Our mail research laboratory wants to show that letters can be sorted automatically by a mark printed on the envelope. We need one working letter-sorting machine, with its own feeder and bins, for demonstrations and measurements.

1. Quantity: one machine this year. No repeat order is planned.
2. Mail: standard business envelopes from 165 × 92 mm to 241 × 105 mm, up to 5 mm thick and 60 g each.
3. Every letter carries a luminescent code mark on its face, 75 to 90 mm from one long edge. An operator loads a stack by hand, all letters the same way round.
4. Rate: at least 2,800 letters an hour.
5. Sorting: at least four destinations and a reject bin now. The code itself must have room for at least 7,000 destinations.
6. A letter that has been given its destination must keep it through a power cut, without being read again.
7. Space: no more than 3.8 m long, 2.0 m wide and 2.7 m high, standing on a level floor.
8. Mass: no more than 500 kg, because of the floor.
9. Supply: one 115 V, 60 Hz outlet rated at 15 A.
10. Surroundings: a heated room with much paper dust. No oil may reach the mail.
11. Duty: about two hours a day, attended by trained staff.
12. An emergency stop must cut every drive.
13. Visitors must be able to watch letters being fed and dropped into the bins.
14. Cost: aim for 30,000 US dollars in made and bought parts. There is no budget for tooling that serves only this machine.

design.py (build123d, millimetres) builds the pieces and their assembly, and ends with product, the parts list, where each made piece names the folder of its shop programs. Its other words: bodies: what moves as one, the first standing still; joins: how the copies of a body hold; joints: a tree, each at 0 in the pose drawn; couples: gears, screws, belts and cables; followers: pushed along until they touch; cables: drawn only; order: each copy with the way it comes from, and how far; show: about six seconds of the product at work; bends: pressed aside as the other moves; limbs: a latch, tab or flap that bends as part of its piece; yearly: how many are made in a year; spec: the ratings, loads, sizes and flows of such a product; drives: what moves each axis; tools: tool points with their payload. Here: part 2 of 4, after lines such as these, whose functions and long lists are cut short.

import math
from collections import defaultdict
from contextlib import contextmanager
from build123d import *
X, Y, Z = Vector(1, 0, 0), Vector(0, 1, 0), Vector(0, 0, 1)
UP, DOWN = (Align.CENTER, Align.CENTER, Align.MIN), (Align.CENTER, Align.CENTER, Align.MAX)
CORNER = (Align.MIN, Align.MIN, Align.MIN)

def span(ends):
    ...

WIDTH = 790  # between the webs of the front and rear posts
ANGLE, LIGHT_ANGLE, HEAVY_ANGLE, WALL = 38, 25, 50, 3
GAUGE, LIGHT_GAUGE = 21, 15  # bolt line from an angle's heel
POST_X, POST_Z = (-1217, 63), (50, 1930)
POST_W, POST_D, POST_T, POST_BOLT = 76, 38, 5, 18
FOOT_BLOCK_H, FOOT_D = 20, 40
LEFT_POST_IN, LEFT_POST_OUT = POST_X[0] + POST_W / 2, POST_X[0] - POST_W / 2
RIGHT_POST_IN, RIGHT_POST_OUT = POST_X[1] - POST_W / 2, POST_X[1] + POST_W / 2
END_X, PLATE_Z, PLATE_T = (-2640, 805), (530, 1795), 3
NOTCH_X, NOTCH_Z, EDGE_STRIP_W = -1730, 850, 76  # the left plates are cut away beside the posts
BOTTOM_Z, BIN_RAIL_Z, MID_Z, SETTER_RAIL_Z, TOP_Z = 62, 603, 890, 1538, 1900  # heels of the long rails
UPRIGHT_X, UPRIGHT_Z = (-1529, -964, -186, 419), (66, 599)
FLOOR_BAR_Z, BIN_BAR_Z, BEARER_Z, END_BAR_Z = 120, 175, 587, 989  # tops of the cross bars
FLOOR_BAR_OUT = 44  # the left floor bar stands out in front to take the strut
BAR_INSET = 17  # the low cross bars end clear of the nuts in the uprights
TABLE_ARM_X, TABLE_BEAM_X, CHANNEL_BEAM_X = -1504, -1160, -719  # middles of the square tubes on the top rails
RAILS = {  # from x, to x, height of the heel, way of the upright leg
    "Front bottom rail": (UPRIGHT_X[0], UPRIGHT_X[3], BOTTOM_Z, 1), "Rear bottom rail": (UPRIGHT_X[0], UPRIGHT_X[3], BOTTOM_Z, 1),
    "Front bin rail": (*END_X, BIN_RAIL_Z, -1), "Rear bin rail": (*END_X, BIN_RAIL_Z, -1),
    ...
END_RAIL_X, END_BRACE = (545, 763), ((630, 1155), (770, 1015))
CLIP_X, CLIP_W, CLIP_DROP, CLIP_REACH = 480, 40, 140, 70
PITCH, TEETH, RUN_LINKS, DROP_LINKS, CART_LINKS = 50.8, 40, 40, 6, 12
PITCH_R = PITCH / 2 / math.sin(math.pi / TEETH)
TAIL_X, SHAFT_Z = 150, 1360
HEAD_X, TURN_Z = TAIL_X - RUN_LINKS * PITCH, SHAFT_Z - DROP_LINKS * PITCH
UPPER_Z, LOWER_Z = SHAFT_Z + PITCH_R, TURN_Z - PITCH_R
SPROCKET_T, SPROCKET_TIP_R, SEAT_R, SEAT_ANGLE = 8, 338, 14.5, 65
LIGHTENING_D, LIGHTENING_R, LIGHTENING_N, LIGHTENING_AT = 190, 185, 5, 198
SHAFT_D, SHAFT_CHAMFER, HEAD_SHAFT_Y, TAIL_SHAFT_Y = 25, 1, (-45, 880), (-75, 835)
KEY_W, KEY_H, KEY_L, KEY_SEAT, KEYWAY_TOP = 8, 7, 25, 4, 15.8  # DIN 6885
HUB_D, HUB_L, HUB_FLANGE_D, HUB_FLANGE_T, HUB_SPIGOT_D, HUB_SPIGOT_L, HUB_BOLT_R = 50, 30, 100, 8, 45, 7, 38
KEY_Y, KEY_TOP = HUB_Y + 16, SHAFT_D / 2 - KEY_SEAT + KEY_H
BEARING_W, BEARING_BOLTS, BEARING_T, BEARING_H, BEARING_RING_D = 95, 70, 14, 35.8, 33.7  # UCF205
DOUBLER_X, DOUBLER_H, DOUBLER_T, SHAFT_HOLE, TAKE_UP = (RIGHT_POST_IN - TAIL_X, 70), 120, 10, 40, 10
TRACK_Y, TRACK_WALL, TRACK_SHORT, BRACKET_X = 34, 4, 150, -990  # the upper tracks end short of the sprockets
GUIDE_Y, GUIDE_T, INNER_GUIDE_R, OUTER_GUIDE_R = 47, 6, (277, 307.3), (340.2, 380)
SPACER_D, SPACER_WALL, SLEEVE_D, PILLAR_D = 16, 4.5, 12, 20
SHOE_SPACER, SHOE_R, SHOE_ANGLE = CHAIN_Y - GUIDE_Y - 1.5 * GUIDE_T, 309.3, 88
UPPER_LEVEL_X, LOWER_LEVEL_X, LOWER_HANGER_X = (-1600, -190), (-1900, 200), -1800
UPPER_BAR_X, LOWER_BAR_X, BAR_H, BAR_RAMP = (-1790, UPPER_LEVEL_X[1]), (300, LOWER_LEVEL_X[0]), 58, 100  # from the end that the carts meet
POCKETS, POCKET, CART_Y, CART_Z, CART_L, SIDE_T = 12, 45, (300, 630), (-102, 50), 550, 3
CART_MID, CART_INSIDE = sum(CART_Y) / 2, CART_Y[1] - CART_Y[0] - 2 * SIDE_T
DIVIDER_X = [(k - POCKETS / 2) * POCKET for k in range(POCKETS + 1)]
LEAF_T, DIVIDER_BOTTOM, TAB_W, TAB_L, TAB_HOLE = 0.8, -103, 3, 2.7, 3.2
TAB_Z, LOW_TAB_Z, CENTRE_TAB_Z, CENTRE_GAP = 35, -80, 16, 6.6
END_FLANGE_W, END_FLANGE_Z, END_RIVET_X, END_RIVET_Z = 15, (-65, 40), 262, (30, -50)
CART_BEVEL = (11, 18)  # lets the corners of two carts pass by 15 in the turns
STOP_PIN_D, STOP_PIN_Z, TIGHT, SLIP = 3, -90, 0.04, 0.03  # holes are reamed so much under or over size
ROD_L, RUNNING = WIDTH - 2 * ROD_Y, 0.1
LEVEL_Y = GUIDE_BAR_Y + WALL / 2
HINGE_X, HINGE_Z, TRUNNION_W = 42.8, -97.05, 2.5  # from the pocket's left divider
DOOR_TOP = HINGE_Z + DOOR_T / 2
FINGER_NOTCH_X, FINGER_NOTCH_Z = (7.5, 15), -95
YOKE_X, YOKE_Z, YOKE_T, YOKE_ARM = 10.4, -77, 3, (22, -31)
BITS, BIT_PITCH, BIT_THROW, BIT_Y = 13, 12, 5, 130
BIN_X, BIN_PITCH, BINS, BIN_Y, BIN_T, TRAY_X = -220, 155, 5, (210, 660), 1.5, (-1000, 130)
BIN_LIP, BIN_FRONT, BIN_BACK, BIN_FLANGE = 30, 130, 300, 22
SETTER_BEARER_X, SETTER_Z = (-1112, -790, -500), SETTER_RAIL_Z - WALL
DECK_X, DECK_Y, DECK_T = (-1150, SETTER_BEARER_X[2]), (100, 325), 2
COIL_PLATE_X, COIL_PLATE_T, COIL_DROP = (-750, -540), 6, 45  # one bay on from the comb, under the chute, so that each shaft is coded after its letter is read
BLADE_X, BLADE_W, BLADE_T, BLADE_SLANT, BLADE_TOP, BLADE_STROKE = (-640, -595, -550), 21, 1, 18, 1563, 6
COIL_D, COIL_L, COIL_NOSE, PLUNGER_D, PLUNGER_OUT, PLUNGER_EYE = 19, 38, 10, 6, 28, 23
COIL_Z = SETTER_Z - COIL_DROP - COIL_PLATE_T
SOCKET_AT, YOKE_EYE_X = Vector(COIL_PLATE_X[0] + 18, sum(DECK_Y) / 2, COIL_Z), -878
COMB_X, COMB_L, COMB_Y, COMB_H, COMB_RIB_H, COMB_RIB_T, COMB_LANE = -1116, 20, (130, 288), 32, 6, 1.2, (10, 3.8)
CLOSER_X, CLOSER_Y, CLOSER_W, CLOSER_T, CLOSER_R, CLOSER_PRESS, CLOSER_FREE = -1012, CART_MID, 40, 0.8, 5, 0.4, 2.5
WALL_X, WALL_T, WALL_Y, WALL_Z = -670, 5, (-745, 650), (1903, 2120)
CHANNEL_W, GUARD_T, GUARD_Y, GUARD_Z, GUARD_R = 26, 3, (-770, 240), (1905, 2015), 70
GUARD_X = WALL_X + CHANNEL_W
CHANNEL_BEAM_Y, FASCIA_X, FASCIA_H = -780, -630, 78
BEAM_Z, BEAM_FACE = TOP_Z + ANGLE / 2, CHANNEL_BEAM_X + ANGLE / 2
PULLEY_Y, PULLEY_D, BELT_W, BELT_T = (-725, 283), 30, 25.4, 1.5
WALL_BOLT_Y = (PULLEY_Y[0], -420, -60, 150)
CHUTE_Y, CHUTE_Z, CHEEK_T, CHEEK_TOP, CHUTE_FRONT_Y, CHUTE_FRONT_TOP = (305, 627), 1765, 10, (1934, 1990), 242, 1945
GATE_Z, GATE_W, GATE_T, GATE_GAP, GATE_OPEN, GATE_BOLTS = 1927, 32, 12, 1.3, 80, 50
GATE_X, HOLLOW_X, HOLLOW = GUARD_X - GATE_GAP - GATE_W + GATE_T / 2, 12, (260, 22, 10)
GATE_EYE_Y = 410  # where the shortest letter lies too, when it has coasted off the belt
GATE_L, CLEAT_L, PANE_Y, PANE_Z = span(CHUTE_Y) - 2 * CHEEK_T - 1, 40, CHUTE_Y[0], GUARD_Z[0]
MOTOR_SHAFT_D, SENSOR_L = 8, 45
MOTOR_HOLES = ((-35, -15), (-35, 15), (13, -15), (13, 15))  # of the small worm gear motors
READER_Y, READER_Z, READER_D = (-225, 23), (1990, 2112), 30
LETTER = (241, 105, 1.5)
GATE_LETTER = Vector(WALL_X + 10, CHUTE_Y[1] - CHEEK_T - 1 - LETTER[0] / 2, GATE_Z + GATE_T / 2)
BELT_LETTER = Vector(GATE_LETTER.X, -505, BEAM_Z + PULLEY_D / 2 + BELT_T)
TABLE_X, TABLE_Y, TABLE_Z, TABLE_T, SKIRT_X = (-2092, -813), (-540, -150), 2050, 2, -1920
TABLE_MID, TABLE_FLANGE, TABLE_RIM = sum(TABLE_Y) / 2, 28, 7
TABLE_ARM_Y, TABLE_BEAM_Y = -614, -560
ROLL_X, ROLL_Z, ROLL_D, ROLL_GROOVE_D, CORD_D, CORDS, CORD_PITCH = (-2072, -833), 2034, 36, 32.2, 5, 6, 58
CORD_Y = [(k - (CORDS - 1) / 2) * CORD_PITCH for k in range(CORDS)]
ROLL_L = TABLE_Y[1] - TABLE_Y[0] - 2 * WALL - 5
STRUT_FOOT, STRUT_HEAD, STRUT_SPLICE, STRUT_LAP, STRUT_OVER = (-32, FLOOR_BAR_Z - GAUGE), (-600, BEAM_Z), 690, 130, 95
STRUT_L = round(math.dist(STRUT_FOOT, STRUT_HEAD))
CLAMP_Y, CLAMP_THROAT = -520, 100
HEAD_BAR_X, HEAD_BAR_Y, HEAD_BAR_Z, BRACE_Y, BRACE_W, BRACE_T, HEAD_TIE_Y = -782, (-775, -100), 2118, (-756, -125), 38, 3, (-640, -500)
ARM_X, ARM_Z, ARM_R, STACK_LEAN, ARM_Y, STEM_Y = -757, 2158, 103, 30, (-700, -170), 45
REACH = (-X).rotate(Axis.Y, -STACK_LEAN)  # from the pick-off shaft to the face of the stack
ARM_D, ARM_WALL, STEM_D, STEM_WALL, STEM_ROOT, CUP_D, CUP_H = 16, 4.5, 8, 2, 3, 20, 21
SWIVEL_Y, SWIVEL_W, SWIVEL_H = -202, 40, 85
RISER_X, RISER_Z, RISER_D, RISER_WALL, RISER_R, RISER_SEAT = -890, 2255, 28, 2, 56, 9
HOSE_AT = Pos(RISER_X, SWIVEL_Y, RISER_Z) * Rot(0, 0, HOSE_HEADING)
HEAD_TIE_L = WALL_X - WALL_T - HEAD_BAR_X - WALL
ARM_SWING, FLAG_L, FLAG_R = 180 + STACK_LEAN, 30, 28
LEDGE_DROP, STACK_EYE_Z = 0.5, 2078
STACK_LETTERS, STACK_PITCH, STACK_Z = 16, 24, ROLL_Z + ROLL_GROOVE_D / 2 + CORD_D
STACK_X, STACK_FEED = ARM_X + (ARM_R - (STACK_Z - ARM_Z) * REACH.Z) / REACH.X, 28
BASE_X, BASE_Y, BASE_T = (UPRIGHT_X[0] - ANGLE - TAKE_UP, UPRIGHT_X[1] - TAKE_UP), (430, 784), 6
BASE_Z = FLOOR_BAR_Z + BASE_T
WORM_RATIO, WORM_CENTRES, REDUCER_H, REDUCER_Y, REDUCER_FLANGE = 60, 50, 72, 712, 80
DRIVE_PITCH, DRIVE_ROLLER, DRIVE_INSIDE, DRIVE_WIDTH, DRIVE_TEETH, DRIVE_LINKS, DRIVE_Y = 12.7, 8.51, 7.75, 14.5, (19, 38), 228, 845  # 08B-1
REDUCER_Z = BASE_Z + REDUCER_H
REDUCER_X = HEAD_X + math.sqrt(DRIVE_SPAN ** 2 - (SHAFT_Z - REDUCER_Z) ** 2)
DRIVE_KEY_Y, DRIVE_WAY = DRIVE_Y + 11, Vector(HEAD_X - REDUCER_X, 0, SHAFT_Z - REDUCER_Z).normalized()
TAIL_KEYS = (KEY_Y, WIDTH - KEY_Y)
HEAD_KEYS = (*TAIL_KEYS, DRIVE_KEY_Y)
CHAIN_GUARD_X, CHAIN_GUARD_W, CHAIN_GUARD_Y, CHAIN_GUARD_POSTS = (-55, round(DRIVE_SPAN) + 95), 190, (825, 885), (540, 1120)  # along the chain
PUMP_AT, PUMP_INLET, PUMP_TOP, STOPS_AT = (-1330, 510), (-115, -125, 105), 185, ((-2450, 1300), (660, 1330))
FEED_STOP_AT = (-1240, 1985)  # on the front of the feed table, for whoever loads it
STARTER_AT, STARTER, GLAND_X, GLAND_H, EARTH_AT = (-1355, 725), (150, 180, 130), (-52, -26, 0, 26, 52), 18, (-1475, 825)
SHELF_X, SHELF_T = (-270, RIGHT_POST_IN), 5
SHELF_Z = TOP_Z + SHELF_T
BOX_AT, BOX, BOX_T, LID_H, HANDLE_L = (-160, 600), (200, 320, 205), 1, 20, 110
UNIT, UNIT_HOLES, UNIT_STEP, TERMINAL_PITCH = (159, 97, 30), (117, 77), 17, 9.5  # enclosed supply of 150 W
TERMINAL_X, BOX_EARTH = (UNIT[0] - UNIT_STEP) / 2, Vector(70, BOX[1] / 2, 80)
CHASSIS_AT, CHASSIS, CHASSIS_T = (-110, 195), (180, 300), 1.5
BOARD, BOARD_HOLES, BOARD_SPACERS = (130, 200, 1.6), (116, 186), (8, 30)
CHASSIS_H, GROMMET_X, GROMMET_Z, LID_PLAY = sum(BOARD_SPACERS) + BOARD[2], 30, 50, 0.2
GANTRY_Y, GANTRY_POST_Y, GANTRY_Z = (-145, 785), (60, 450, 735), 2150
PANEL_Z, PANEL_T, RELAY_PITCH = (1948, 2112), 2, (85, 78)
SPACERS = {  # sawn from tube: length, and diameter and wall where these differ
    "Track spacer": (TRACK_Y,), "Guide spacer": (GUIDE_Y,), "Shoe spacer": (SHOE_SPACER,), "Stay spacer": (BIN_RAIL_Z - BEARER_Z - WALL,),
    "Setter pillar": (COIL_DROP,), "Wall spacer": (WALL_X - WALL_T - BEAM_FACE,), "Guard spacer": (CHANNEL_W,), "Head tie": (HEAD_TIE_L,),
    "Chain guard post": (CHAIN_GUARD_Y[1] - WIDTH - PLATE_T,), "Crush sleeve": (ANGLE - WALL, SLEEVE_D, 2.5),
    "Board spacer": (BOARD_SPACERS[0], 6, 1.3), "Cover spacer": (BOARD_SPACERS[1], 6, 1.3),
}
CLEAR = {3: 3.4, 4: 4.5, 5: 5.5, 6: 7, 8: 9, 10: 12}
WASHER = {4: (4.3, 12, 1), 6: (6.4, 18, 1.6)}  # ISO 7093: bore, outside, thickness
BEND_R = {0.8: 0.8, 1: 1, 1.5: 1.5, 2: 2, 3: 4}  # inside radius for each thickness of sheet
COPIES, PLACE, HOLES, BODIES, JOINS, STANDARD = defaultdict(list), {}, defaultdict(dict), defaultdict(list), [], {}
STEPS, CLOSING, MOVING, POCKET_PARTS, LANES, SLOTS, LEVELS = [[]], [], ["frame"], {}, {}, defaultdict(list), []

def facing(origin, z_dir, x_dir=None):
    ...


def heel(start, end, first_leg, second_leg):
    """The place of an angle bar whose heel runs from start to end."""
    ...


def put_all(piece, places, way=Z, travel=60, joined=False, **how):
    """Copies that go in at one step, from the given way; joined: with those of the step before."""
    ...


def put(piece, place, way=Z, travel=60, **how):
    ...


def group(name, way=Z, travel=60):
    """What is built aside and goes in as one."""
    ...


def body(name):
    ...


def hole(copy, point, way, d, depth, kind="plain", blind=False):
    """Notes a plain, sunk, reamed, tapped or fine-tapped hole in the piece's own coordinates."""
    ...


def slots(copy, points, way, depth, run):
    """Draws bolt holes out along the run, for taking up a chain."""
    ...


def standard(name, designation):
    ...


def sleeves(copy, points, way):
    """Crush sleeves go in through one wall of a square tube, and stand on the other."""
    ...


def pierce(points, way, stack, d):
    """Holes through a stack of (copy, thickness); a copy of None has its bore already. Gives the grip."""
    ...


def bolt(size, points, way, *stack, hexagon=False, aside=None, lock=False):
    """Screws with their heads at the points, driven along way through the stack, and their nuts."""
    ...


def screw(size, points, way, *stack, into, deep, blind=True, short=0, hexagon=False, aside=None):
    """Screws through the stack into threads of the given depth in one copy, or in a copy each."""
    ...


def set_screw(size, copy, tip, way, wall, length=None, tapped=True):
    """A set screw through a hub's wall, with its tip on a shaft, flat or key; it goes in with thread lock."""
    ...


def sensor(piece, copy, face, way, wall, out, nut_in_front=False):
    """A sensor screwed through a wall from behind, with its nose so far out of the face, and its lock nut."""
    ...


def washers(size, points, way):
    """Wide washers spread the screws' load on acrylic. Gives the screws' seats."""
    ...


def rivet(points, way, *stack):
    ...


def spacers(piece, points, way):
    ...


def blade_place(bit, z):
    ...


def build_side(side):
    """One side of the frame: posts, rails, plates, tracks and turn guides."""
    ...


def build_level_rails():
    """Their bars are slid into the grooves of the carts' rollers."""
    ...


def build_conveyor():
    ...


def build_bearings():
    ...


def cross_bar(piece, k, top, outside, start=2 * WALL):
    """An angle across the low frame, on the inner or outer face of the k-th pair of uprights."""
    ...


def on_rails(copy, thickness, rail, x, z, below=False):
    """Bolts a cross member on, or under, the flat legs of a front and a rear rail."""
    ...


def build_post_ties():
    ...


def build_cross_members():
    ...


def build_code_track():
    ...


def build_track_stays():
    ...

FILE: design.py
def build_bins():
    bars = cross_bar("Bin bar", 1, BIN_BAR_Z, False, BAR_INSET), cross_bar("Bin bar", 2, BIN_BAR_Z, False, BAR_INSET)
    floor = BIN_BAR_Z + BIN_T
    with group("bins", -Y, WIDTH):
        tray = put("Bin tray", Pos(TRAY_X[0], BIN_Y[0], BIN_BAR_Z))
        for k in range(BINS + 1):
            x = BIN_X - k * BIN_PITCH
            wall = put("Bin wall", Pos(x, BIN_Y[0], floor))
            if k:
                rivet([(x + BIN_FLANGE - 8, y, floor + BIN_T) for y in (BIN_Y[0] + 30, BIN_Y[1] - 30)], -Z, (wall, BIN_T), (tray, BIN_T))
    for bar, x in zip(bars, (UPRIGHT_X[1] + WALL + GAUGE, UPRIGHT_X[2] - WALL - GAUGE)):
        under_wall = [("Bin wall-1", BIN_T)] * (x > BIN_X)
        bolt(4, [(x, WIDTH / 2 + s * 110, floor + BIN_T * len(under_wall)) for s in (-1, 1)], -Z, *under_wall, (tray, BIN_T), (bar, WALL))
    for pile in put_all("Sorted letters", [Pos(BIN_X - k * BIN_PITCH - 4, BIN_Y[0] + 8 + LETTER[0] / 2, floor) for k in range(BINS - 1)], Z, 60):
        JOINS.append([pile, tray, "rests"])


def build_setter():
    deck_top = SETTER_Z + DECK_T
    bearers = []
    with group("setter", -Z, 200):
        deck = put("Setter deck", Pos(DECK_X[0], DECK_Y[0], SETTER_Z))
        comb = put("Reset comb", Pos(COMB_X, COMB_Y[0], deck_top))
        screw(4, [(COMB_X - 2, y, SETTER_Z) for y in (COMB_Y[0] + 20, COMB_Y[1] - 20)], Z, (deck, DECK_T), into=comb, deep=10)
        for hand, x, leg in zip(("Left", "Right", "Right"), SETTER_BEARER_X, (1, -1, -1)):
            bearer = put(f"{hand} setter bearer", heel((x, 2 * WALL, SETTER_Z), (x, WIDTH - 2 * WALL, SETTER_Z), X * leg, -Z), -Z)
            bearers.append((bearer, x + leg * GAUGE))
            bolt(6, [(x + leg * GAUGE, y, deck_top) for y in (DECK_Y[0] + 12, DECK_Y[1] - 12)], -Z, (deck, DECK_T), (bearer, WALL))
        closer = put("Door closer", Pos(SETTER_BEARER_X[0] + GAUGE, CLOSER_Y, SETTER_Z))
        bolt(4, [(SETTER_BEARER_X[0] + GAUGE, CLOSER_Y + s * 10, SETTER_Z + CLOSER_T) for s in (-1, 1)], -Z, (closer, CLOSER_T), ("Left setter bearer-1", WALL))
        corners = [Vector(x, y, SETTER_Z) for x in (COIL_PLATE_X[0] + 14, COIL_PLATE_X[1] - 14) for y in (DECK_Y[0] + 14, DECK_Y[1] - 14)]
        spacers("Setter pillar", corners, -Z)
        with group("solenoid bank", -Z, 70):
            plate = put("Solenoid plate", Pos(COIL_PLATE_X[0], DECK_Y[0], COIL_Z))
            for bit in range(BITS):
                seat = blade_place(bit, COIL_Z)
                hole(plate, seat.position, Z, COIL_NOSE, COIL_PLATE_T, "fine")
                put("Setter solenoid", seat, -Z, 35)
                with body(f"blade {bit + 1}"):
                    plunger = put("Setter plunger", seat, joined=True)
                    put("Setter blade", seat * Pos(0, 0, PLUNGER_EYE), Z, 15)
                    pin = put(standard("Blade pin", "ISO2338 2x6"), seat * facing((0, -PLUNGER_D / 2, PLUNGER_EYE), Y), Y.rotate(Axis.Z, BLADE_SLANT), 8)
                    JOINS.append([pin, plunger, "press"])
            strip = put("Setter socket", Pos(SOCKET_AT), -Z)
            bolt(4, [SOCKET_AT + Y * s * 52 - Z * 4 for s in (-1, 1)], Z, (strip, 4), (plate, COIL_PLATE_T))
        bolt(6, [p + Z * DECK_T for p in corners], -Z, (deck, DECK_T), (None, COIL_DROP), (plate, COIL_PLATE_T))
        # senses each yoke, and so times the blades and the gate
        eye = Vector(YOKE_EYE_X, CART_Y[0] - YOKE_T / 2, deck_top)
        hole(deck, eye, -Z, 8.5, DECK_T)
        put("Proximity switch", Pos(eye + Z * 30), Z)
        put_all("Sensor nut", [Pos(eye)], Z, 35)
        put_all("Sensor nut", [facing(eye - Z * DECK_T, -Z)], -Z, 25)
    for bearer, x in bearers:
        on_rails(bearer, WALL, "setter", x, SETTER_RAIL_Z, below=True)


def gear_motor(name, moves, seat, shaft_way, tail_way, plate, thickness, flat_way=None):
    """A worm gear motor behind a plate, with its shaft through it; its screws lie flush and go in with thread lock."""
    place = facing(seat, shaft_way, -tail_way)
    motor = put(name, place, -shaft_way, 20)
    with body(moves):
        put(f"{name} shaft", facing(seat, shaft_way, flat_way or -tail_way), joined=True)
    hole(plate, seat, shaft_way, 14, thickness)
    for spot in ((place * Pos(x, y, thickness)).position for x, y in MOTOR_HOLES):
        hole(plate, spot, -shaft_way, CLEAR[4], thickness, "sunk")
        hole(motor, spot - shaft_way * thickness, -shaft_way, 4, 6, "tapped")
        put(standard("Countersunk screw M4x8", "ISO10642 M4x8"), facing(spot, shaft_way), shaft_way, 10)


def build_channel():
    back = BEAM_FACE - ANGLE
    with group("channel", Z, 400):
        beam = put("Channel beam", facing((CHANNEL_BEAM_X, CHANNEL_BEAM_Y, BEAM_Z), Y, X))
        fascia = put("Channel fascia", Pos(back, CHANNEL_BEAM_Y, TOP_Z), -Z)
        bolt(6, [(CHANNEL_BEAM_X, y, TOP_Z + ANGLE) for y in (-680, -360, -30)], -Z, (beam, ANGLE), (fascia, WALL))
        baffle = put("Chute baffle", Pos(back, sum(CHUTE_Y) / 2, TOP_Z), -Z)
        bolt(6, [(CHANNEL_BEAM_X, sum(CHUTE_Y) / 2 + s * 110, TOP_Z + ANGLE) for s in (-1, 1)], -Z, (beam, ANGLE), (baffle, BIN_T))
        cheek_y = CHUTE_Y[0] + CHEEK_T / 2, CHUTE_Y[1] - CHEEK_T / 2
        axis = lambda y: Vector(GATE_X, y, GATE_Z)
        with group("gate", X, 80):
            far = put("Stop cheek", Pos((BEAM_FACE + GUARD_X) / 2, cheek_y[1], CHUTE_Z))
            hole(far, axis(CHUTE_Y[1]), -Y, 6, CHEEK_T)
            coil = put("Gate solenoid", facing(axis(CHUTE_Y[1]), -Y, Z), Y, 30)
            with body("gate"):
                put("Gate solenoid shaft", PLACE[coil], joined=True)
                gate = put("Gate", facing(axis(sum(CHUTE_Y) / 2), Y, X), -Y, 20)
                hole(gate, axis(sum(CHUTE_Y) / 2 + GATE_L / 2), -Y, 5 + SLIP, 13, "reamed", True)
                hole(gate, axis(sum(CHUTE_Y) / 2 - GATE_L / 2), Y, 5 + SLIP, 11, "reamed", True)
                set_screw(3, gate, axis(CHUTE_Y[1] - CHEEK_T - 6) - Z * 2, Z, GATE_T / 2 - 2)
                JOINS.append([put(standard("Gate pin", "ISO2338 5x20"), facing(axis(CHUTE_Y[0]), Y), -Y, 15), gate, "glue"])  # retaining compound
            screw(4, [axis(CHUTE_Y[1] + 2) + Z * s * GATE_BOLTS / 2 for s in (-1, 1)], -Y, (coil, 2), into=far, deep=CHEEK_T, blind=False, short=1)
            near = put("Pivot cheek", Pos((BEAM_FACE + GUARD_X) / 2, cheek_y[0], CHUTE_Z), -Y)
            hole(near, axis(CHUTE_Y[0]), Y, 5.2, CHEEK_T)
        screw(6, [(back, y, BEAM_Z) for y in cheek_y], X, (beam, ANGLE), into=(near, far), deep=14)
        spacers("Wall spacer", [(BEAM_FACE, y, BEAM_Z) for y in WALL_BOLT_Y], X)
        wall = put("Channel wall", Pos(WALL_X, WALL_Y[0], WALL_Z[0]), Z, 120)
        corner = Vector(WALL_X - WALL_T, CHUTE_Y[1] - CHEEK_T, CHEEK_TOP[1])
        cleat = put("Wall cleat", heel(corner - Z * CLEAT_L, corner, -X, -Y), -X)
        screw(4, [corner + Vector(-LIGHT_GAUGE, -WALL, -10)], Y, (cleat, WALL), into=far, deep=CHEEK_T, blind=False)
        screw(4, [corner + Vector(-WALL, -LIGHT_GAUGE, 10 - CLEAT_L)], X, (cleat, WALL), into=wall, deep=WALL_T, blind=False)
        sensor("Letter sensor", wall, Vector(WALL_X, GATE_EYE_Y, CHEEK_TOP[1] - 10), X, WALL_T, -0.5)  # sees the face of a letter on the gate
        reader = put("Reading head", Pos(WALL_X - WALL_T, READER_Y[0], READER_Z[0]), -X)
        screw(4, [(WALL_X, y, READER_Z[1] - 8) for y in (READER_Y[0] + 20, READER_Y[1] - 20)], -X, (wall, WALL_T), into=reader, deep=8, blind=False)
        spacers("Guard spacer", [(WALL_X, y, BEAM_Z) for y in WALL_BOLT_Y], X)
        side = WALL_X + (CHANNEL_W - BELT_W) / 2
        with body("belt idler"):
            put("Idler pulley", facing((side, PULLEY_Y[0], BEAM_Z), X), X, 30)
        with group("belt drive", X):
            front = put("Chute front", Pos(GUARD_X, CHUTE_FRONT_Y, CHUTE_Z))
            seat = Vector(GUARD_X + GUARD_T, PULLEY_Y[1], BEAM_Z)
            gear_motor("Belt motor", "belt pulley", seat, -X, -Z, front, GUARD_T)
            with body("belt pulley"):
                pulley = put("Drive pulley", facing((side, PULLEY_Y[1], BEAM_Z), X, Z), -X, 20)
                set_screw(4, pulley, seat - X * 10 + Z * 3, -Z, PULLEY_D / 2 - 3)
        put("Channel belt", Pos(WALL_X + CHANNEL_W / 2, sum(PULLEY_Y) / 2, BEAM_Z), in_place="wound")  # endless, and stretched over its pulleys
        screw(4, [(GUARD_X + GUARD_T, y, z) for z in (CHUTE_Z + 20, PANE_Z - 40) for y in cheek_y], -X, (front, GUARD_T), into=2 * (near, far), deep=11)
        pane = put("Gate pane", Pos(GUARD_X, PANE_Y, PANE_Z), X)
        spots = [(GUARD_X + GUARD_T, cheek_y[k], z) for k, z in ((0, PANE_Z + 15), (1, PANE_Z + 15), (1, CHEEK_TOP[1] - 12))]
        screw(4, washers(4, spots, X), -X, (None, WASHER[4][2]), (pane, GUARD_T), into=(near, far, far), deep=11)
        guard = put("Channel guard", Pos(GUARD_X, GUARD_Y[0], GUARD_Z[0]), X)
        stack = (guard, GUARD_T), (None, CHANNEL_W), (wall, WALL_T), (None, WALL_X - WALL_T - BEAM_FACE), (beam, ANGLE)
        bolt(6, washers(6, [(GUARD_X + GUARD_T, y, BEAM_Z) for y in WALL_BOLT_Y], X), -X, (None, WASHER[6][2]), *stack, lock=True)
    on_rails(beam, ANGLE, "top", CHANNEL_BEAM_X, TOP_Z)


def build_table():
    beams = {}
    for name, x, y in (("Table arm", TABLE_ARM_X, TABLE_ARM_Y), ("Table beam", TABLE_BEAM_X, TABLE_BEAM_Y)):
        beams[x] = put(name, facing((x, y, BEAM_Z), Y, X))
        on_rails(beams[x], ANGLE, "top", x, TOP_Z)
    foot = Vector(UPRIGHT_X[0] + WALL, *STRUT_FOOT)
    rise = (Vector(foot.X, *STRUT_HEAD) - foot).normalized()
    across = rise.cross(X)
    with group("strut", -Y, 100):
        edge = foot - across * GAUGE
        lower = put("Lower strut", heel(edge - rise * 15, edge + rise * (STRUT_SPLICE + STRUT_LAP), across, -X))
        edge += (X - across) * WALL
        upper = put("Upper strut", heel(edge + rise * STRUT_SPLICE, edge + rise * (STRUT_L + STRUT_OVER), across, -X), X)
        bolt(6, [foot + X * WALL + rise * (STRUT_SPLICE + s) for s in (25, STRUT_LAP - 25)], -X, (upper, WALL), (lower, WALL))
    bolt(6, [foot], -X, (lower, WALL), ("Left floor bar-1", WALL))
    bolt(6, [(foot.X, *STRUT_HEAD)], X, (upper, WALL), ("Table arm-1", ANGLE))
    with group("feed table", Z, 300):
        top = put("Table top", Pos(sum(ROLL_X) / 2, TABLE_MID, TABLE_Z))
        rolls = {}
        with group("table fence", Y):
            fence = put("Table fence", Pos(TABLE_X[0], TABLE_Y[1], TOP_Z + ANGLE))
            for x, moves in zip(ROLL_X, ("table idler", "table roller")):
                seat = Vector(x, TABLE_Y[1] - WALL, ROLL_Z)
                hole(fence, seat, Y, 12, WALL, "reamed")
                JOINS.append([put("Roller bush", facing(seat, -Y), -Y, 10), fence, "press"])
                with group(moves, -Y, 20), body(moves):
                    rolls[x] = put("Table roller", facing((x, TABLE_MID, ROLL_Z), Y, X))
                    for s in (-1, 1):
                        end = Vector(x, TABLE_MID + s * ROLL_L / 2, ROLL_Z)
                        rim = Vector(x + ROLL_D / 2, TABLE_Y[s > 0] - s * 11, ROLL_Z)
                        hole(rolls[x], end, -Y * s, MOTOR_SHAFT_D + SLIP, 20, "reamed", True)
                        hole(rolls[x], rim, -X, 4, ROLL_D / 2 - 1, "tapped")
                        if s > 0 or x == ROLL_X[0]:  # the idler's front journal sits where the other roller has its motor
                            put(standard("Roller journal", "ISO2338 8x30"), facing(end - Y * s * 18, Y * s), Y * s, 22)
                            set_screw(4, rolls[x], Vector(x + 4, rim.Y, ROLL_Z), -X, ROLL_D / 2 - 4, tapped=False)
        with group("table skirt", -Y):
            skirt = put("Table skirt", Pos(TABLE_X[0], TABLE_Y[0], TOP_Z + ANGLE))
            seat = Vector(ROLL_X[0], TABLE_Y[0] + WALL, ROLL_Z)
            hole(skirt, seat, -Y, 12, WALL, "reamed")
            JOINS.append([put("Roller bush", facing(seat, Y), Y, 10), skirt, "press"])
            seat = Vector(ROLL_X[1], TABLE_Y[0], ROLL_Z)
            gear_motor("Stack motor", "table roller", seat, Y, -X, skirt, WALL)
        with body("table roller"):
            set_screw(4, rolls[ROLL_X[1]], seat + Y * 11 + X * 3, -X, ROLL_D / 2 - 3, tapped=False)
        for side, y, inward in ((skirt, TABLE_Y[0], Y), (fence, TABLE_Y[1], -Y)):
            bolt(4, [(sum(ROLL_X) / 2 + k * 370, y, TABLE_Z - 15) for k in (-1.5, -0.5, 0.5, 1.3)], inward, (side, WALL), (top, TABLE_T), aside=-Z * 120)
        put_all("Table cord", [Pos(sum(ROLL_X) / 2, TABLE_MID + y, ROLL_Z) for y in CORD_Y], in_place="wound")  # and butt-welded there
    for side, y in ((skirt, TABLE_Y[0] + GAUGE), (fence, TABLE_Y[1] - GAUGE)):
        bolt(6, [(TABLE_BEAM_X, y, TOP_Z)], Z, (beams[TABLE_BEAM_X], ANGLE), (side, WALL))
    with group("clamp", -Y, 150):
        put("Clamp frame", Pos(TABLE_ARM_X, CLAMP_Y, TABLE_Z))
        put("Clamp screw", Pos(TABLE_ARM_X, CLAMP_Y, TOP_Z), joined=True)


def build_pick_off():
    back, bar_z = BEAM_FACE - ANGLE, HEAD_BAR_Z - GAUGE
    axis = lambda y: Vector(ARM_X, y, ARM_Z)
    sleeves("Channel beam-1", [(back, y, BEAM_Z) for y in BRACE_Y], X)
    braces = put_all("Head brace", [Pos(back, y, BEAM_Z) for y in BRACE_Y], Z, 300)
    for brace, y in zip(braces, BRACE_Y):
        bolt(6, [(back - BRACE_T, y, BEAM_Z)], X, (brace, BRACE_T), (None, ANGLE))
    with group("pick-off", Z, 150):
        bar = put("Head bar", heel(*((HEAD_BAR_X, y, HEAD_BAR_Z) for y in HEAD_BAR_Y), X, -Z))
        block = put("Swivel block", Pos(ARM_X, SWIVEL_Y, HEAD_BAR_Z))
        screw(4, [(ARM_X, SWIVEL_Y + s * 11, HEAD_BAR_Z - WALL) for s in (-1, 1)], Z, (bar, WALL), into=block, deep=15)
        mouth = axis(SWIVEL_Y) - X * (SWIVEL_W / 2 - RISER_SEAT)
        hole(block, mouth, X, 10, SWIVEL_W / 2 - RISER_SEAT - 4)
        hole(block, axis(SWIVEL_Y - SWIVEL_W / 2), Y, ARM_D + 0.1, SWIVEL_W, "reamed")
        JOINS.append([put("Hose riser", Pos(mouth), -X, 20), block, "glue"])  # sealed in with retaining compound
        with group("pick-off shaft", -Y, 80), body("pick-off arm"):
            shaft = put("Pick-off shaft", facing(axis(ARM_Y[0]), Y, REACH))
            for way in (REACH, Y.cross(REACH)):  # ports, one of which always faces the riser
                hole(shaft, axis(SWIVEL_Y) + way * ARM_D / 2, -way, 5, ARM_D)
            for y, way, depth in ((ARM_Y[0], Y, 25), (ARM_Y[1], -Y, 11)):
                hole(shaft, axis(y), way, MOTOR_SHAFT_D + SLIP, depth, "reamed", True)
            plugs = [put(standard("Shaft plug", "ISO2338 8x10"), facing(axis(y), way), -way, 30) for y, way in ((ARM_Y[0] + 14, Y), (ARM_Y[1], -Y))]
            JOINS.extend([plug, shaft, "glue"] for plug in plugs)  # sealed in with retaining compound
        with body("pick-off arm"):
            for y in (TABLE_MID - STEM_Y, TABLE_MID + STEM_Y):
                hole(shaft, axis(y) + REACH * ARM_D / 2, -REACH, STEM_D + RUNNING, ARM_D / 2 - STEM_ROOT + 1, "reamed", True)
                stem = put("Suction stem", facing(axis(y) + REACH * STEM_ROOT, REACH), REACH, 10)
                JOINS.append([stem, shaft, "glue"])  # sealed in with retaining compound
                hole(stem, axis(y) + REACH * (ARM_R - CUP_H), -REACH, 5, 6, "tapped", True)
                put("Suction cup", facing(axis(y) + REACH * (ARM_R - CUP_H), -REACH), REACH, 10)
        seat = axis(ARM_Y[0] - 1 - WALL)
        bracket = put("Motor bracket", Pos(ARM_X, seat.Y, HEAD_BAR_Z), -Y, 30)
        bolt(4, [(ARM_X + s * 7, seat.Y - 18, HEAD_BAR_Z - WALL) for s in (-1, 1)], Z, (bar, WALL), (bracket, WALL))
        home, over = (X.rotate(Axis.Y, s * ARM_SWING / 2) for s in (-1, 1))
        gear_motor("Pick-off motor", "pick-off arm", seat, Y, -X, bracket, WALL, home)
        for way in (home, over):  # the long set screw stands before one of these at each end of the swing
            sensor("Proximity switch", bracket, seat + Y * WALL + way * FLAG_R, Y, WALL, 4, nut_in_front=True)
        with body("pick-off arm"):
            set_screw(4, shaft, seat + Y * 11 + home * 3, -home, ARM_D / 2 - 3, FLAG_L)
        stop = put("Stack stop", Pos(HEAD_BAR_X, TABLE_MID, bar_z), -X, 20)
        bolt(4, [(HEAD_BAR_X - TABLE_T, TABLE_MID + s * 90, bar_z) for s in (-1, 1)], X, (stop, TABLE_T), (bar, WALL))
        eye = Vector(HEAD_BAR_X, TABLE_MID, STACK_EYE_Z)  # stops the cords when the stack has reached the cups
        hole(stop, eye, -X, CLEAR[8], TABLE_T)
        sensor("Letter sensor", bar, eye, -X, WALL, 20)
        spacers("Head tie", [(HEAD_BAR_X + WALL, y, bar_z) for y in HEAD_TIE_Y], X)
    for brace, y in zip(braces, BRACE_Y):
        bolt(6, [(HEAD_BAR_X - BRACE_T, y, bar_z)], X, (brace, BRACE_T), (bar, WALL))
    bolt(6, [(WALL_X, y, bar_z) for y in HEAD_TIE_Y], -X, ("Channel wall-1", WALL_T), (None, HEAD_TIE_L), (bar, WALL))
    with body("letter on cups"):
        put("Letter", Pos(STACK_X, TABLE_MID, STACK_Z) * Rot(0, -STACK_LEAN, 0) * Pos(-LETTER[2] / 2, 0, (LETTER[2] * REACH.Z + LEDGE_DROP) / REACH.X), path=[[-30, 0, 0], [0, 0, 200]])
    stack = put("Letter stack", Pos(STACK_X - STACK_FEED, TABLE_MID, STACK_Z), path=[[-60, 0, 0], [0, 0, 200]])
    rest = put("Stack rest", Pos(STACK_X - STACK_FEED - STACK_LETTERS * STACK_PITCH, TABLE_MID, STACK_Z), path=[[-80, 0, 0], [0, 0, 200]])
    JOINS.extend([copy, f"Table cord-{k}", "rests"] for copy in (stack, rest) for k in range(2, CORDS))


def build_drive():
    output = Vector(REDUCER_X, REDUCER_Y, REDUCER_Z)
    flange = output + Vector(REDUCER_FLANGE, 0, WORM_CENTRES)
    with group("drive unit", -Y, WIDTH):
        base = put("Drive base", Pos(BASE_X[0], BASE_Y[0], FLOOR_BAR_Z))
        reducer = put("Worm reducer", Pos(output))
        with body("reducer output"):
            put("Reducer output shaft", facing(output, Y, Z), joined=True)
        with body("motor rotor"):
            put("Reducer worm", facing(flange, -X, -Y), joined=True)
        bolt(8, [(REDUCER_X + s * 68, REDUCER_Y + t * 35, BASE_Z + 10) for s in (-1, 1) for t in (-1, 1)], -Z, (reducer, 10), (base, BASE_T), hexagon=True, lock=True)
        motor = put("Conveyor motor", facing(flange, -X, -Y), X, 40)
        with body("motor rotor"):
            put("Conveyor motor rotor", PLACE[motor], joined=True)
        screw(6, [flange - X * 8 + Z.rotate(Axis.X, 45 + 90 * k) * 42.5 for k in range(4)], X, (reducer, 8), into=motor, deep=11, blind=False, hexagon=True)  # IEC 71 B14
        pump = put("Vacuum pump", Pos(*PUMP_AT, BASE_Z))
        bolt(6, [(PUMP_AT[0] + s * 70, PUMP_AT[1] + t * 62, BASE_Z + 4) for s in (-1, 1) for t in (-1, 1)], -Z, (pump, 4), (base, BASE_T), lock=True)
    for bar, x in (("Left floor bar-1", UPRIGHT_X[0] - GAUGE), ("Drive bar-1", UPRIGHT_X[1] - GAUGE)):
        spots = [(x, y, BASE_Z) for y in (BASE_Y[0] + 25, BASE_Y[1] - 70)]
        bolt(6, spots, -Z, (base, BASE_T), (bar, WALL), lock=True)
        slots(base, spots, -Z, BASE_T, -X)


def build_drive_chain():
    for name, moves, centre in (("Small drive sprocket", "reducer output", Vector(REDUCER_X, 0, REDUCER_Z)), ("Large drive sprocket", "head shaft", Vector(HEAD_X, 0, SHAFT_Z))):
        with body(moves):
            put("Key", facing(centre + Y * DRIVE_KEY_Y + Z * (SHAFT_D / 2 - KEY_SEAT), Z, Y), Z, 10)
            sprocket = put(name, facing(centre + Y * DRIVE_Y, Y, Z), Y)
            set_screw(6, sprocket, centre + Y * (DRIVE_KEY_Y + 3) + Z * KEY_TOP, -Z, 30 - KEY_TOP)
    put("Drive chain", facing((REDUCER_X, DRIVE_Y, REDUCER_Z), Y, DRIVE_WAY), in_place="threaded")
    feet = [Vector(REDUCER_X, WIDTH + PLATE_T, REDUCER_Z) + DRIVE_WAY * s for s in CHAIN_GUARD_POSTS]
    spacers("Chain guard post", feet, Y)
    guard, (post_l,) = put("Chain guard", facing((REDUCER_X, CHAIN_GUARD_Y[1], REDUCER_Z), Y, DRIVE_WAY), Y, 70), SPACERS["Chain guard post"]
    for foot, aside in zip(feet, (-Z * 200, None)):
        bolt(6, [foot + Y * (post_l + BIN_T)], -Y, (guard, BIN_T), (None, post_l), ("Rear left plate-1", PLATE_T), aside=aside, lock=True)


def build_electrics():
    outside = WIDTH + PLATE_T
    starter = put("Motor starter", facing((STARTER_AT[0], outside, STARTER_AT[1]), Y, X), Y)
    for t in (-1, 1):
        spots = [(STARTER_AT[0] + s * (STARTER[0] / 2 + 7), outside + WALL, STARTER_AT[1] + t * 100) for s in (-1, 1)]
        bolt(4, spots, -Y, (starter, WALL), ("Rear left plate-1", PLATE_T), aside=Z * 150 if t > 0 else X * 100 - Z * 150)
    bolt(6, [(EARTH_AT[0], WIDTH, EARTH_AT[1])], Y, ("Rear left plate-1", PLATE_T), hexagon=True, aside=Z * 150, lock=True)  # the frame's earth stud
    for plate, (x, z) in zip(("Rear left plate-1", "Rear right plate-1"), STOPS_AT):
        stop = put("Emergency stop button", facing((x, outside, z), Y, X), Y)
        bolt(4, [(x + s * 42, outside + WALL, z) for s in (-1, 1)], -Y, (stop, WALL), (plate, PLATE_T))
    x, z = FEED_STOP_AT
    stop = put("Emergency stop button", facing((x, TABLE_Y[0], z), -Y, X), -Y)
    bolt(4, [(x + s * 42, TABLE_Y[0] - WALL, z) for s in (-1, 1)], Y, (stop, WALL), ("Table skirt-1", WALL), aside=-Z * 120)

    # relay rack
    face = TABLE_BEAM_X - ANGLE / 2
    posts = put_all("Rack post", [heel((face, y, TOP_Z + 4), (face, y, GANTRY_Z), -X, Y) for y in GANTRY_POST_Y], Z)
    bar = put("Rack bar", heel(*((face, y, GANTRY_Z) for y in GANTRY_Y), X, -Z))
    middle = Vector(face, (GANTRY_POST_Y[1] + GANTRY_POST_Y[2] + LIGHT_ANGLE) / 2, sum(PANEL_Z) / 2)
    panel = put("Relay panel", Pos(middle), X)
    for k, (post, y) in enumerate(zip(posts, GANTRY_POST_Y)):
        spot = lambda z: (face - WALL, y + LIGHT_GAUGE, z)
        bolt(6, [spot(BEAM_Z)], X, (post, WALL), ("Table beam-1", ANGLE))
        bolt(4, [spot(GANTRY_Z - LIGHT_GAUGE)], X, (post, WALL), (bar, WALL))
        if k:
            bolt(4, [spot(PANEL_Z[0] + 15), spot(PANEL_Z[1] - 15)], X, (post, WALL), (panel, PANEL_T))
    for seat in (middle + Vector(PANEL_T, i * RELAY_PITCH[0], j * RELAY_PITCH[1]) for j in (-0.5, 0.5) for i in (-1, 0, 1)):
        relay = put("Relay", facing(seat, X, Y), X)
        bolt(4, [seat + Vector(3, s * 28, 0) for s in (-1, 1)], -X, (relay, 3), (panel, PANEL_T))

    # shelf with the driver board under its cover, and the supply and amplifier in their box
    with group("shelf", Z, 100):
        shelf = put("Shelf", Pos(SHELF_X[0], 0, TOP_Z))
        feet = [Vector(CHASSIS_AT[0] + s * BOARD_HOLES[0] / 2, CHASSIS_AT[1] + t * BOARD_HOLES[1] / 2, SHELF_Z) for s in (-1, 1) for t in (-1, 1)]
        spacers("Board spacer", feet, Z)
        board = put("Driver board", Pos(*CHASSIS_AT, SHELF_Z + BOARD_SPACERS[0]))
        spacers("Cover spacer", [p + Z * (BOARD_SPACERS[0] + BOARD[2]) for p in feet], Z)
        cover = put("Board cover", Pos(*CHASSIS_AT, SHELF_Z + CHASSIS_H))
        stack = (cover, CHASSIS_T), (None, BOARD_SPACERS[1]), (board, BOARD[2]), (None, BOARD_SPACERS[0]), (shelf, SHELF_T)
        bolt(3, [p + Z * (CHASSIS_H + CHASSIS_T) for p in feet], -Z, *stack)
        floor = Vector(*BOX_AT, SHELF_Z)
        with group("supply box"):
            box = put("Box body", Pos(floor))
            sides = put_all("Box side", [facing(floor + X * s * BOX[0] / 2, Z, Y * s) for s in (-1, 1)], Z, BOX[2])
            JOINS.extend([side, box, "weld"] for side in sides)  # spot welds
            for s in (-1, 1):
                for x in (-GROMMET_X, GROMMET_X):
                    mouth = floor + Vector(x, s * BOX[1] / 2, GROMMET_Z)
                    if min(s, x) > 0:  # grips the mains lead
                        hole(box, mouth, -Y, 16.2, BOX_T)
                        put("Cable gland", facing(mouth, Y, X), Y, 10)
                        put("Gland nut", facing(mouth - Y * BOX_T, -Y), -Y, 10)
                    else:
                        hole(box, mouth, -Y * s, 14, BOX_T)
                        JOINS.append([put("Grommet", facing(mouth, Y * s, X), Y * s, 10), box, "snap"])
            bolt(6, [floor + BOX_EARTH], -Y, (box, BOX_T), hexagon=True, lock=True)  # the box's earth stud, on bare metal
        for name, y in (("Power supply", 70), ("Reader amplifier", -70)):
            unit = put(name, Pos(floor + Vector(0, y, BOX_T)), Z, BOX[2])
            screw(3, [floor + Vector(s * UNIT_HOLES[0] / 2, y + t * UNIT_HOLES[1] / 2, -SHELF_T) for s in (-1, 1) for t in (-1, 1)], Z, (shelf, SHELF_T), (box, BOX_T), into=unit, deep=3, blind=False)
        with group("box lid"):
            lid = put("Box lid", Pos(floor + Z * (BOX[2] + BOX_T)))
            handle = put("Box handle", Pos(floor + Z * (BOX[2] + 2 * BOX_T)))
            screw(4, [floor + Vector(0, s * HANDLE_L / 2, BOX[2] + BOX_T) for s in (-1, 1)], Z, (lid, BOX_T), into=handle, deep=8, blind=False)
        for side, s in zip(sides, (-1, 1)):
            spots = [floor + Vector(s * (BOX[0] / 2 + LID_PLAY + BOX_T), t * 90, BOX[2] - 10) for t in (-1, 1)]
            pierce(spots, -X * s, [(lid, BOX_T)], CLEAR[3])
            pierce(spots, -X * s, [(None, BOX_T + LID_PLAY), (side, BOX_T)], 2.2)
            put_all(standard("Lid screw", "TAPPING 2.9x6.5"), [facing(p, X * s) for p in spots], X * s, 10)
    for x in (SHELF_X[0] + 12, SHELF_X[1] - 30):
        on_rails(shelf, SHELF_T, "top", x, TOP_Z)


build_side("Rear")
with group("front side", -Y, 200):
    build_side("Front")
CLOSING += [STEPS[0].pop(-2), STEPS[0].pop()]
build_cross_members()
build_drive()
build_bins()
build_code_track()
build_conveyor()
build_level_rails()
build_setter()
STEPS[0] += CLOSING
build_post_ties()
build_track_stays()
build_bearings()
build_drive_chain()
build_channel()
build_table()
build_pick_off()
build_electrics()
JOINS.append([put("Vacuum hose", HOSE_AT, Z, 40), "Hose riser-1", "press"])
for moves, spot in (("letter on gate", GATE_LETTER), ("letter on belt", BELT_LETTER)):
    with body(moves):
        put("Letter", Pos(spot), Z, 200)

# ======== Features that many pieces share ========

def drill(piece):
    """Cuts the holes that the layout has noted for this piece out of the part being built."""
    alike = defaultdict(list)
    for h in HOLES[piece].values():
        alike[h["d"], h["depth"], h["blind"] and h["kind"] != "tapped", h["kind"] == "sunk"].append(facing(h["at"], h["along"]))
    for (d, depth, pointed, sunk), places in alike.items():
        with Locations(*places):
            Cylinder(d / 2, depth, align=UP, mode=Mode.SUBTRACT)
            if pointed:
                with Locations((0, 0, depth)):
                    Cone(d / 2, 0, 0.3 * d, align=UP, mode=Mode.SUBTRACT)
            if sunk:
                Cone(d, d / 2, d / 2, align=UP, mode=Mode.SUBTRACT)
    for place, depth in SLOTS[piece]:
        with BuildSketch(Plane(place), mode=Mode.PRIVATE) as slot:
            SlotCenterToCenter(TAKE_UP, CLEAR[6] + 0.2)
        extrude(slot.sketch, depth, mode=Mode.SUBTRACT)


def outline(*points, plane=Plane.XY):
    """A polygon; a third number rounds that corner."""
    with BuildSketch(plane) as sketch:
        with BuildLine():
            Polyline(*(p[:2] for p in points), close=True)
        make_face()
        for x, y, radius in (p for p in points if len(p) == 3):
            fillet(sketch.vertices().sort_by_distance((x, y))[0], radius)
    return sketch.sketch


def folded(t, *points, plane=Plane.XY, radius=None):
    """The section of a bent sheet: the points follow one face, and the metal lies to the left of them."""
    ways = [(Vector(b) - Vector(a)).normalized() for a, b in zip(points, points[1:])]
    face, back, radius = [], [], radius or BEND_R[t]
    for point, before, after in zip(points, ways[:1] + ways, ways + ways[-1:]):
        other = Vector(point) + Z.cross(before + after) * t / (1 + before.dot(after))
        turn = before.cross(after).Z
        face.append((*point, radius + t * (turn > 0)) if abs(turn) > 1e-6 else point)
        back.append((other.X, other.Y, radius + t * (turn < 0)) if abs(turn) > 1e-6 else (other.X, other.Y))
    return outline(*face, *back[::-1], plane=plane)


def prism(piece, sketch, length, way, both=False):
    with BuildPart() as part:
        extrude(sketch, length / (1 + both), dir=way, both=both)
        drill(piece)
    return part.part


def angle(piece, length, leg=ANGLE):
    return prism(piece, outline((0, 0), (leg, 0), (leg, WALL), (WALL, WALL), (WALL, leg), (0, leg)), length, Z)


def channel(piece, width, depth, wall, length):
    with BuildPart() as part:
        with BuildSketch():
            Rectangle(width, depth, align=(Align.CENTER, Align.MIN))
            with Locations((0, wall)):
                Rectangle(width - 2 * wall, depth, align=(Align.CENTER, Align.MIN), mode=Mode.SUBTRACT)
        extrude(amount=length)
        drill(piece)
    return part.part


def square_tube(piece, length):
    with BuildPart() as part:
        with BuildSketch():
            Rectangle(ANGLE, ANGLE)
            Rectangle(ANGLE - 2 * WALL, ANGLE - 2 * WALL, mode=Mode.SUBTRACT)
        extrude(amount=length)
        drill(piece)
    return part.part


def flat(piece, *sizes, align=UP):
    with BuildPart() as part:
        Box(*sizes, align=align)
        drill(piece)
    return part.part


def tube(length, d=SPACER_D, wall=SPACER_WALL, piece=None):
    with BuildPart() as part:
        with BuildSketch():
            Circle(d / 2)
            Circle(d / 2 - wall, mode=Mode.SUBTRACT)
        extrude(amount=length)
        drill(piece)
    return part.part


def turned(piece, *profile):
    """A piece revolved from points (radius, z)."""
    with BuildPart() as part:
        revolve(outline(*profile, plane=Plane.XZ), Axis.Z)
        drill(piece)
    return part.part


def rod(d, start, end, way=Z, at=(0, 0, 0), mode=Mode.ADD):
    """Adds a cylinder along a way to the part being built, or cuts it out."""
    with Locations(facing(Vector(at) + way * start, way)):
        Cylinder(d / 2, end - start, align=UP, mode=mode)


def brick(xs, ys, zs, mode=Mode.ADD):
    with Locations((xs[0], ys[0], zs[0])):
        Box(span(xs), span(ys), span(zs), align=CORNER, mode=mode)


# ======== Frame ========

def make_post(name):
    return channel(name, POST_W, POST_D, POST_T, span(POST_Z))


def make_foot_block():
    return flat("Foot block", POST_W - 2 * POST_T, POST_D - POST_T, FOOT_BLOCK_H)


def make_rail(name):
    return angle(name, span(RAILS[name]))


def make_upright():
    return angle("Upright", span(UPRIGHT_Z))


def make_corner_angle():
    return angle("Corner angle", END_BAR_Z - BIN_RAIL_Z - 10)


def make_upper_level_rail():
    return angle("Upper level rail", span(UPPER_LEVEL_X))


def make_lower_level_rail():
    return angle("Lower level rail", span(LOWER_LEVEL_X))


def guide_bar(name, ends):
    """Its ramp lifts the roller of a cart that hangs askew."""
    length = span(ends)
    return prism(name, outline((0, 0), (length, 0, WALL), (length, BAR_H, WALL), (math.copysign(BAR_RAMP, length), BAR_H, BAR_H), (0, WALL), plane=Plane.XZ), WALL, Y, both=True)


def make_upper_guide_bar():
    return guide_bar("Upper guide bar", UPPER_BAR_X)


def make_lower_guide_bar():
    return guide_bar("Lower guide bar", LOWER_BAR_X)


def make_end_rail():
    return angle("End rail", span(END_RAIL_X))


def make_middle_cross_bar():
    return angle("Middle cross bar", WIDTH + 2 * POST_D)


def make_top_cross_bar():
    return angle("Top cross bar", WIDTH)


def make_hung_bar(name):
    return angle(name, WIDTH - 4 * WALL)


def make_low_bar(name):
    return angle(name, WIDTH - 2 * BAR_INSET)


def make_left_floor_bar():
    return angle("Left floor bar", WIDTH - BAR_INSET + FLOOR_BAR_OUT)


def bearing_holes(take_up):
    """Cuts the holes of a flanged bearing out of the sketch being drawn, as slots where it slides."""
    for spot, d in (((0, 0), SHAFT_HOLE), *(((s * BEARING_BOLTS / 2, t * BEARING_BOLTS / 2), CLEAR[10]) for s in (-1, 1) for t in (-1, 1))):
        with Locations((spot[0] + take_up / 2, spot[1])):
            SlotCenterToCenter(take_up, d, mode=Mode.SUBTRACT) if take_up else Circle(d / 2, mode=Mode.SUBTRACT)


def end_plate(name, shaft_x, take_up, *corners):
    with BuildPart() as part:
        with BuildSketch(Plane.XZ):
            add(outline(*((x - shaft_x, z - SHAFT_Z, PLATE_T) for x, z in corners)))
            bearing_holes(take_up)
        extrude(amount=PLATE_T / 2, both=True)
        drill(name)
    return part.part


def make_left_plate(name):
    low, high = PLATE_Z
    return end_plate(name, HEAD_X, 0, (END_X[0], low), (LEFT_POST_OUT, low), (LEFT_POST_OUT, NOTCH_Z), (NOTCH_X, NOTCH_Z), (NOTCH_X, high), (END_X[0], high))


def make_right_plate(name):
    low, high = PLATE_Z
    return end_plate(name, TAIL_X, TAKE_UP, (RIGHT_POST_OUT, low), (END_X[1], low), (END_X[1], high), (RIGHT_POST_OUT, high))


def make_bearing_doubler():
    with BuildPart() as part:
        with BuildSketch(Plane.XZ):
            with Locations((sum(DOUBLER_X) / 2, 0)):
                RectangleRounded(span(DOUBLER_X), DOUBLER_H, DOUBLER_T / 2)
            bearing_holes(TAKE_UP)
        extrude(amount=DOUBLER_T / 2, both=True)
        drill("Bearing doubler")
    return part.part


def make_edge_strip():
    return flat("Edge strip", EDGE_STRIP_W, WALL, PLATE_Z[1] - NOTCH_Z + ANGLE)


def make_track_strap():
    return flat("Track strap", ANGLE, WALL, PLATE_Z[1] - SETTER_RAIL_Z + ANGLE)


def make_end_brace():
    return flat("End brace", WALL, LIGHT_ANGLE, round(math.dist(*END_BRACE)) + LIGHT_ANGLE, align=Align.CENTER)


def make_plate_clip():
    section = folded(WALL, (0, -CLIP_DROP), (0, BEND_R[WALL]), (CLIP_REACH, BEND_R[WALL]), plane=Plane.YZ)
    return prism("Plate clip", section, CLIP_W, X, both=True)


def make_spacer(name):
    return tube(*SPACERS[name])


def make_rail_pillar():
    with BuildPart() as part:
        Cylinder(PILLAR_D / 2, WIDTH - LEVEL_Y - WALL, align=UP)
        drill("Rail pillar")
    return part.part


# ======== Conveyor ========

def make_upper_track():
    return channel("Upper track", ANGLE, ANGLE, TRACK_WALL, TAIL_X - HEAD_X - 2 * TRACK_SHORT)


def make_lower_track():
    return channel("Lower track", ANGLE, ANGLE, TRACK_WALL, TAIL_X - HEAD_X)


def make_track_bracket():
    section = folded(WALL, (-TRACK_Y, 0), (0, 0), (0, round(LOWER_Z + ANGLE / 2 - BIN_RAIL_Z)), plane=Plane.YZ)
    return prism("Track bracket", section, ANGLE, X, both=True)


def turn_guide(piece, inner, outer):
    """A band round both corners of one end, which reaches back to the upper track."""
    drop = TURN_Z - SHAFT_Z
    with BuildPart() as part:
        with BuildSketch(Plane.XZ):
            with BuildLine():
                for r in (inner, outer):
                    CenterArc((0, 0), r, 0, 90)
                    Line((r, 0), (r, drop))
                    CenterArc((0, drop), r, -90, 90)
                Polyline((0, inner), (-TRACK_SHORT, inner), (-TRACK_SHORT, outer), (0, outer))
                Line((0, drop - inner), (0, drop - outer))
            make_face()
        extrude(amount=GUIDE_T / 2, both=True)
        drill(piece)
    return part.part


def make_outer_turn_guide():
    return turn_guide("Outer turn guide", *OUTER_GUIDE_R)


def make_inner_turn_guide():
    return turn_guide("Inner turn guide", *INNER_GUIDE_R)


def make_chain_shoe():
    with BuildPart() as part:
        with BuildSketch():
            with Locations((INNER_GUIDE_R[0], 0)):
                Rectangle(SHOE_R - INNER_GUIDE_R[0], GUIDE_T, align=(Align.MIN, Align.CENTER))
        revolve(axis=Axis.Y, revolution_arc=SHOE_ANGLE)
        drill("Chain shoe")
    return part.part


def make_drive_base():
    length, width, notch_x, notch_y = span(BASE_X), span(BASE_Y), TAKE_UP + ANGLE + WALL + 2, WIDTH - WALL - ANGLE - 2 - BASE_Y[0]
    corners = ((0, 0), (length, 0), (length, width), (notch_x, width), (notch_x, notch_y), (0, notch_y))
    return prism("Drive base", outline(*((x, y, 3) for x, y in corners)), BASE_T, Z)


def make_chain_guard():
    """A tray over the drive chain and both its sprockets"""
    (x0, x1), half, low, relief = CHAIN_GUARD_X, CHAIN_GUARD_W / 2, -span(CHAIN_GUARD_Y), 2 * BIN_T
    along = folded(BIN_T, (x0, low), (x0, 0), (x1, 0), (x1, low), plane=Plane.XZ)
    across = folded(BIN_T, (-half, low), (-half, 0), (half, 0), (half, low), plane=Plane.YZ.offset(x0 + relief))
    with BuildPart() as part:
        extrude(along, half - relief, both=True)
        extrude(across, x1 - x0 - 2 * relief, dir=X)
        drill("Chain guard")
    return part.part


def shaft(ends, keys):
    with BuildPart() as part:
        Cylinder(SHAFT_D / 2, span(ends), align=UP)
        chamfer(part.edges().filter_by(GeomType.CIRCLE), SHAFT_CHAMFER)
        with BuildSketch(Plane.YZ.offset(SHAFT_D / 2)):
            with Locations(*((0, y - ends[0]) for y in keys)):
                SlotOverall(KEY_L, KEY_W, rotation=90)
        extrude(amount=-KEY_SEAT, mode=Mode.SUBTRACT)
    return part.part


def make_head_shaft():
    return shaft(HEAD_SHAFT_Y, HEAD_KEYS)


def make_tail_shaft():
    return shaft(TAIL_SHAFT_Y, TAIL_KEYS)


def keyed_bore(length):
    """Cuts a bore for the 25 mm shafts with its DIN 6885 keyway."""
    rod(SHAFT_D, -length, length, mode=Mode.SUBTRACT)
    brick((0, KEYWAY_TOP), (-KEY_W / 2, KEY_W / 2), (-length, length), Mode.SUBTRACT)


def make_sprocket_hub():
    with BuildPart() as part:
        rod(HUB_SPIGOT_D, -HUB_SPIGOT_L, 0)
        rod(HUB_FLANGE_D, 0, HUB_FLANGE_T)
        rod(HUB_D, HUB_FLANGE_T, HUB_L)
        rims = part.edges().filter_by(GeomType.CIRCLE).sort_by(Axis.Z)
        chamfer([rims[0], rims[-1]], SHAFT_CHAMFER)
        keyed_bore(HUB_L)
        drill("Sprocket hub")
    return part.part


def toothed_disc(pitch_r, tip_r, seat_r, teeth):
    """A sprocket's outline: round seats with straight flanks."""
    sine, cosine = math.sin(math.radians(SEAT_ANGLE)), math.cos(math.radians(SEAT_ANGLE))
    seat = (pitch_r - seat_r * cosine, seat_r * sine)
    tip = (seat[0] + 2 * seat_r * sine, seat[1] + 2 * seat_r * cosine)
    with BuildSketch() as gap:
        with BuildLine():
            ThreePointArc(seat, (pitch_r - seat_r, 0), (seat[0], -seat[1]))
            Polyline((seat[0], -seat[1]), (tip[0], -tip[1]), tip, seat)
        make_face()
    with BuildSketch() as disc:
        Circle(tip_r)
        with PolarLocations(0, teeth):
            add(gap.sketch, mode=Mode.SUBTRACT)
    return disc.sketch


def make_conveyor_sprocket():
    teeth = toothed_disc(PITCH_R, SPROCKET_TIP_R, SEAT_R, TEETH)
    with BuildPart() as part:
        with BuildSketch(Plane.XZ):
            add(teeth)
            Circle(HUB_SPIGOT_D / 2 + 0.15, mode=Mode.SUBTRACT)
            with PolarLocations(LIGHTENING_R, LIGHTENING_N, LIGHTENING_AT):
                Circle(LIGHTENING_D / 2, mode=Mode.SUBTRACT)
        extrude(amount=SPROCKET_T / 2, both=True)
        drill("Conveyor sprocket")
    return part.part


# ======== Cart ========

def cart_side(piece, notches):
    tabs = [*((x, TAB_Z) for x in DIVIDER_X[1:-1]), *((x, LOW_TAB_Z) for x in DIVIDER_X), (0, CENTRE_TAB_Z), (0, -CENTRE_TAB_Z)]
    end = [(CART_L / 2, CART_Z[0], 2), (CART_L / 2, CART_Z[1] - CART_BEVEL[1]), (CART_L / 2 - CART_BEVEL[0], CART_Z[1])]
    with BuildPart() as part:
        with BuildSketch(Plane.XZ):
            add(outline(*end, *((-x, *rest) for x, *rest in end[::-1])))
            with Locations(*tabs, *((x + HINGE_X, HINGE_Z) for x in DIVIDER_X[:-1])):
                Circle(TAB_HOLE / 2, mode=Mode.SUBTRACT)
            if notches:  # for the doors' fingers
                with Locations(*((x + FINGER_NOTCH_X[0], FINGER_NOTCH_Z) for x in DIVIDER_X[:-1])):
                    Rectangle(span(FINGER_NOTCH_X), POCKET, align=(Align.MIN, Align.MAX), mode=Mode.SUBTRACT)
        extrude(amount=SIDE_T / 2, both=True)
        drill(piece)
    return part.part


def make_cart_front_side():
    return cart_side("Cart front side", True)


def make_cart_rear_side():
    return cart_side("Cart rear side", False)


def leaf(bottom, top, *tabs):
    """A wall across the cart, with a pair of tabs at each height."""
    with BuildSketch(Plane.YZ) as sketch:
        with Locations((0, bottom)):
            Rectangle(CART_INSIDE, top - bottom, align=(Align.CENTER, Align.MIN))
        with Locations(*((0, z) for z in tabs)):
            Rectangle(CART_INSIDE + 2 * TAB_L, TAB_W)
        with Locations((0, DOOR_TOP + 3)):  # lets the door closer pass
            Rectangle(CLOSER_W + 10, POCKET, align=(Align.CENTER, Align.MAX), mode=Mode.SUBTRACT)
    return sketch.sketch


def make_divider():
    return prism(None, leaf(DIVIDER_BOTTOM, CART_Z[1], TAB_Z, LOW_TAB_Z), LEAF_T, X, both=True)


def make_centre_divider():
    return prism(None, leaf(DIVIDER_BOTTOM, -CENTRE_GAP, -CENTRE_TAB_Z, LOW_TAB_Z), LEAF_T, X, both=True)


def make_centre_strip():
    return prism(None, leaf(CENTRE_GAP, CART_Z[1], CENTRE_TAB_Z, TAB_Z), LEAF_T, X, both=True)


def make_cart_end_wall():
    half, relief, back = CART_INSIDE / 2, 2.5, -LEAF_T / 2
    lower = leaf(DIVIDER_BOTTOM, END_FLANGE_Z[0] - relief, LOW_TAB_Z)
    section = folded(LEAF_T, (END_FLANGE_W, half), (back, half), (back, -half), (END_FLANGE_W, -half), plane=Plane.XY.offset(END_FLANGE_Z[0]))
    with BuildPart() as part:
        extrude(section, span(END_FLANGE_Z), dir=Z)
        brick((back, -back), (relief - half, half - relief), (END_FLANGE_Z[0] - relief, END_FLANGE_Z[0]))
        extrude(lower, LEAF_T / 2, both=True)
        drill("Cart end wall")
    return part.part
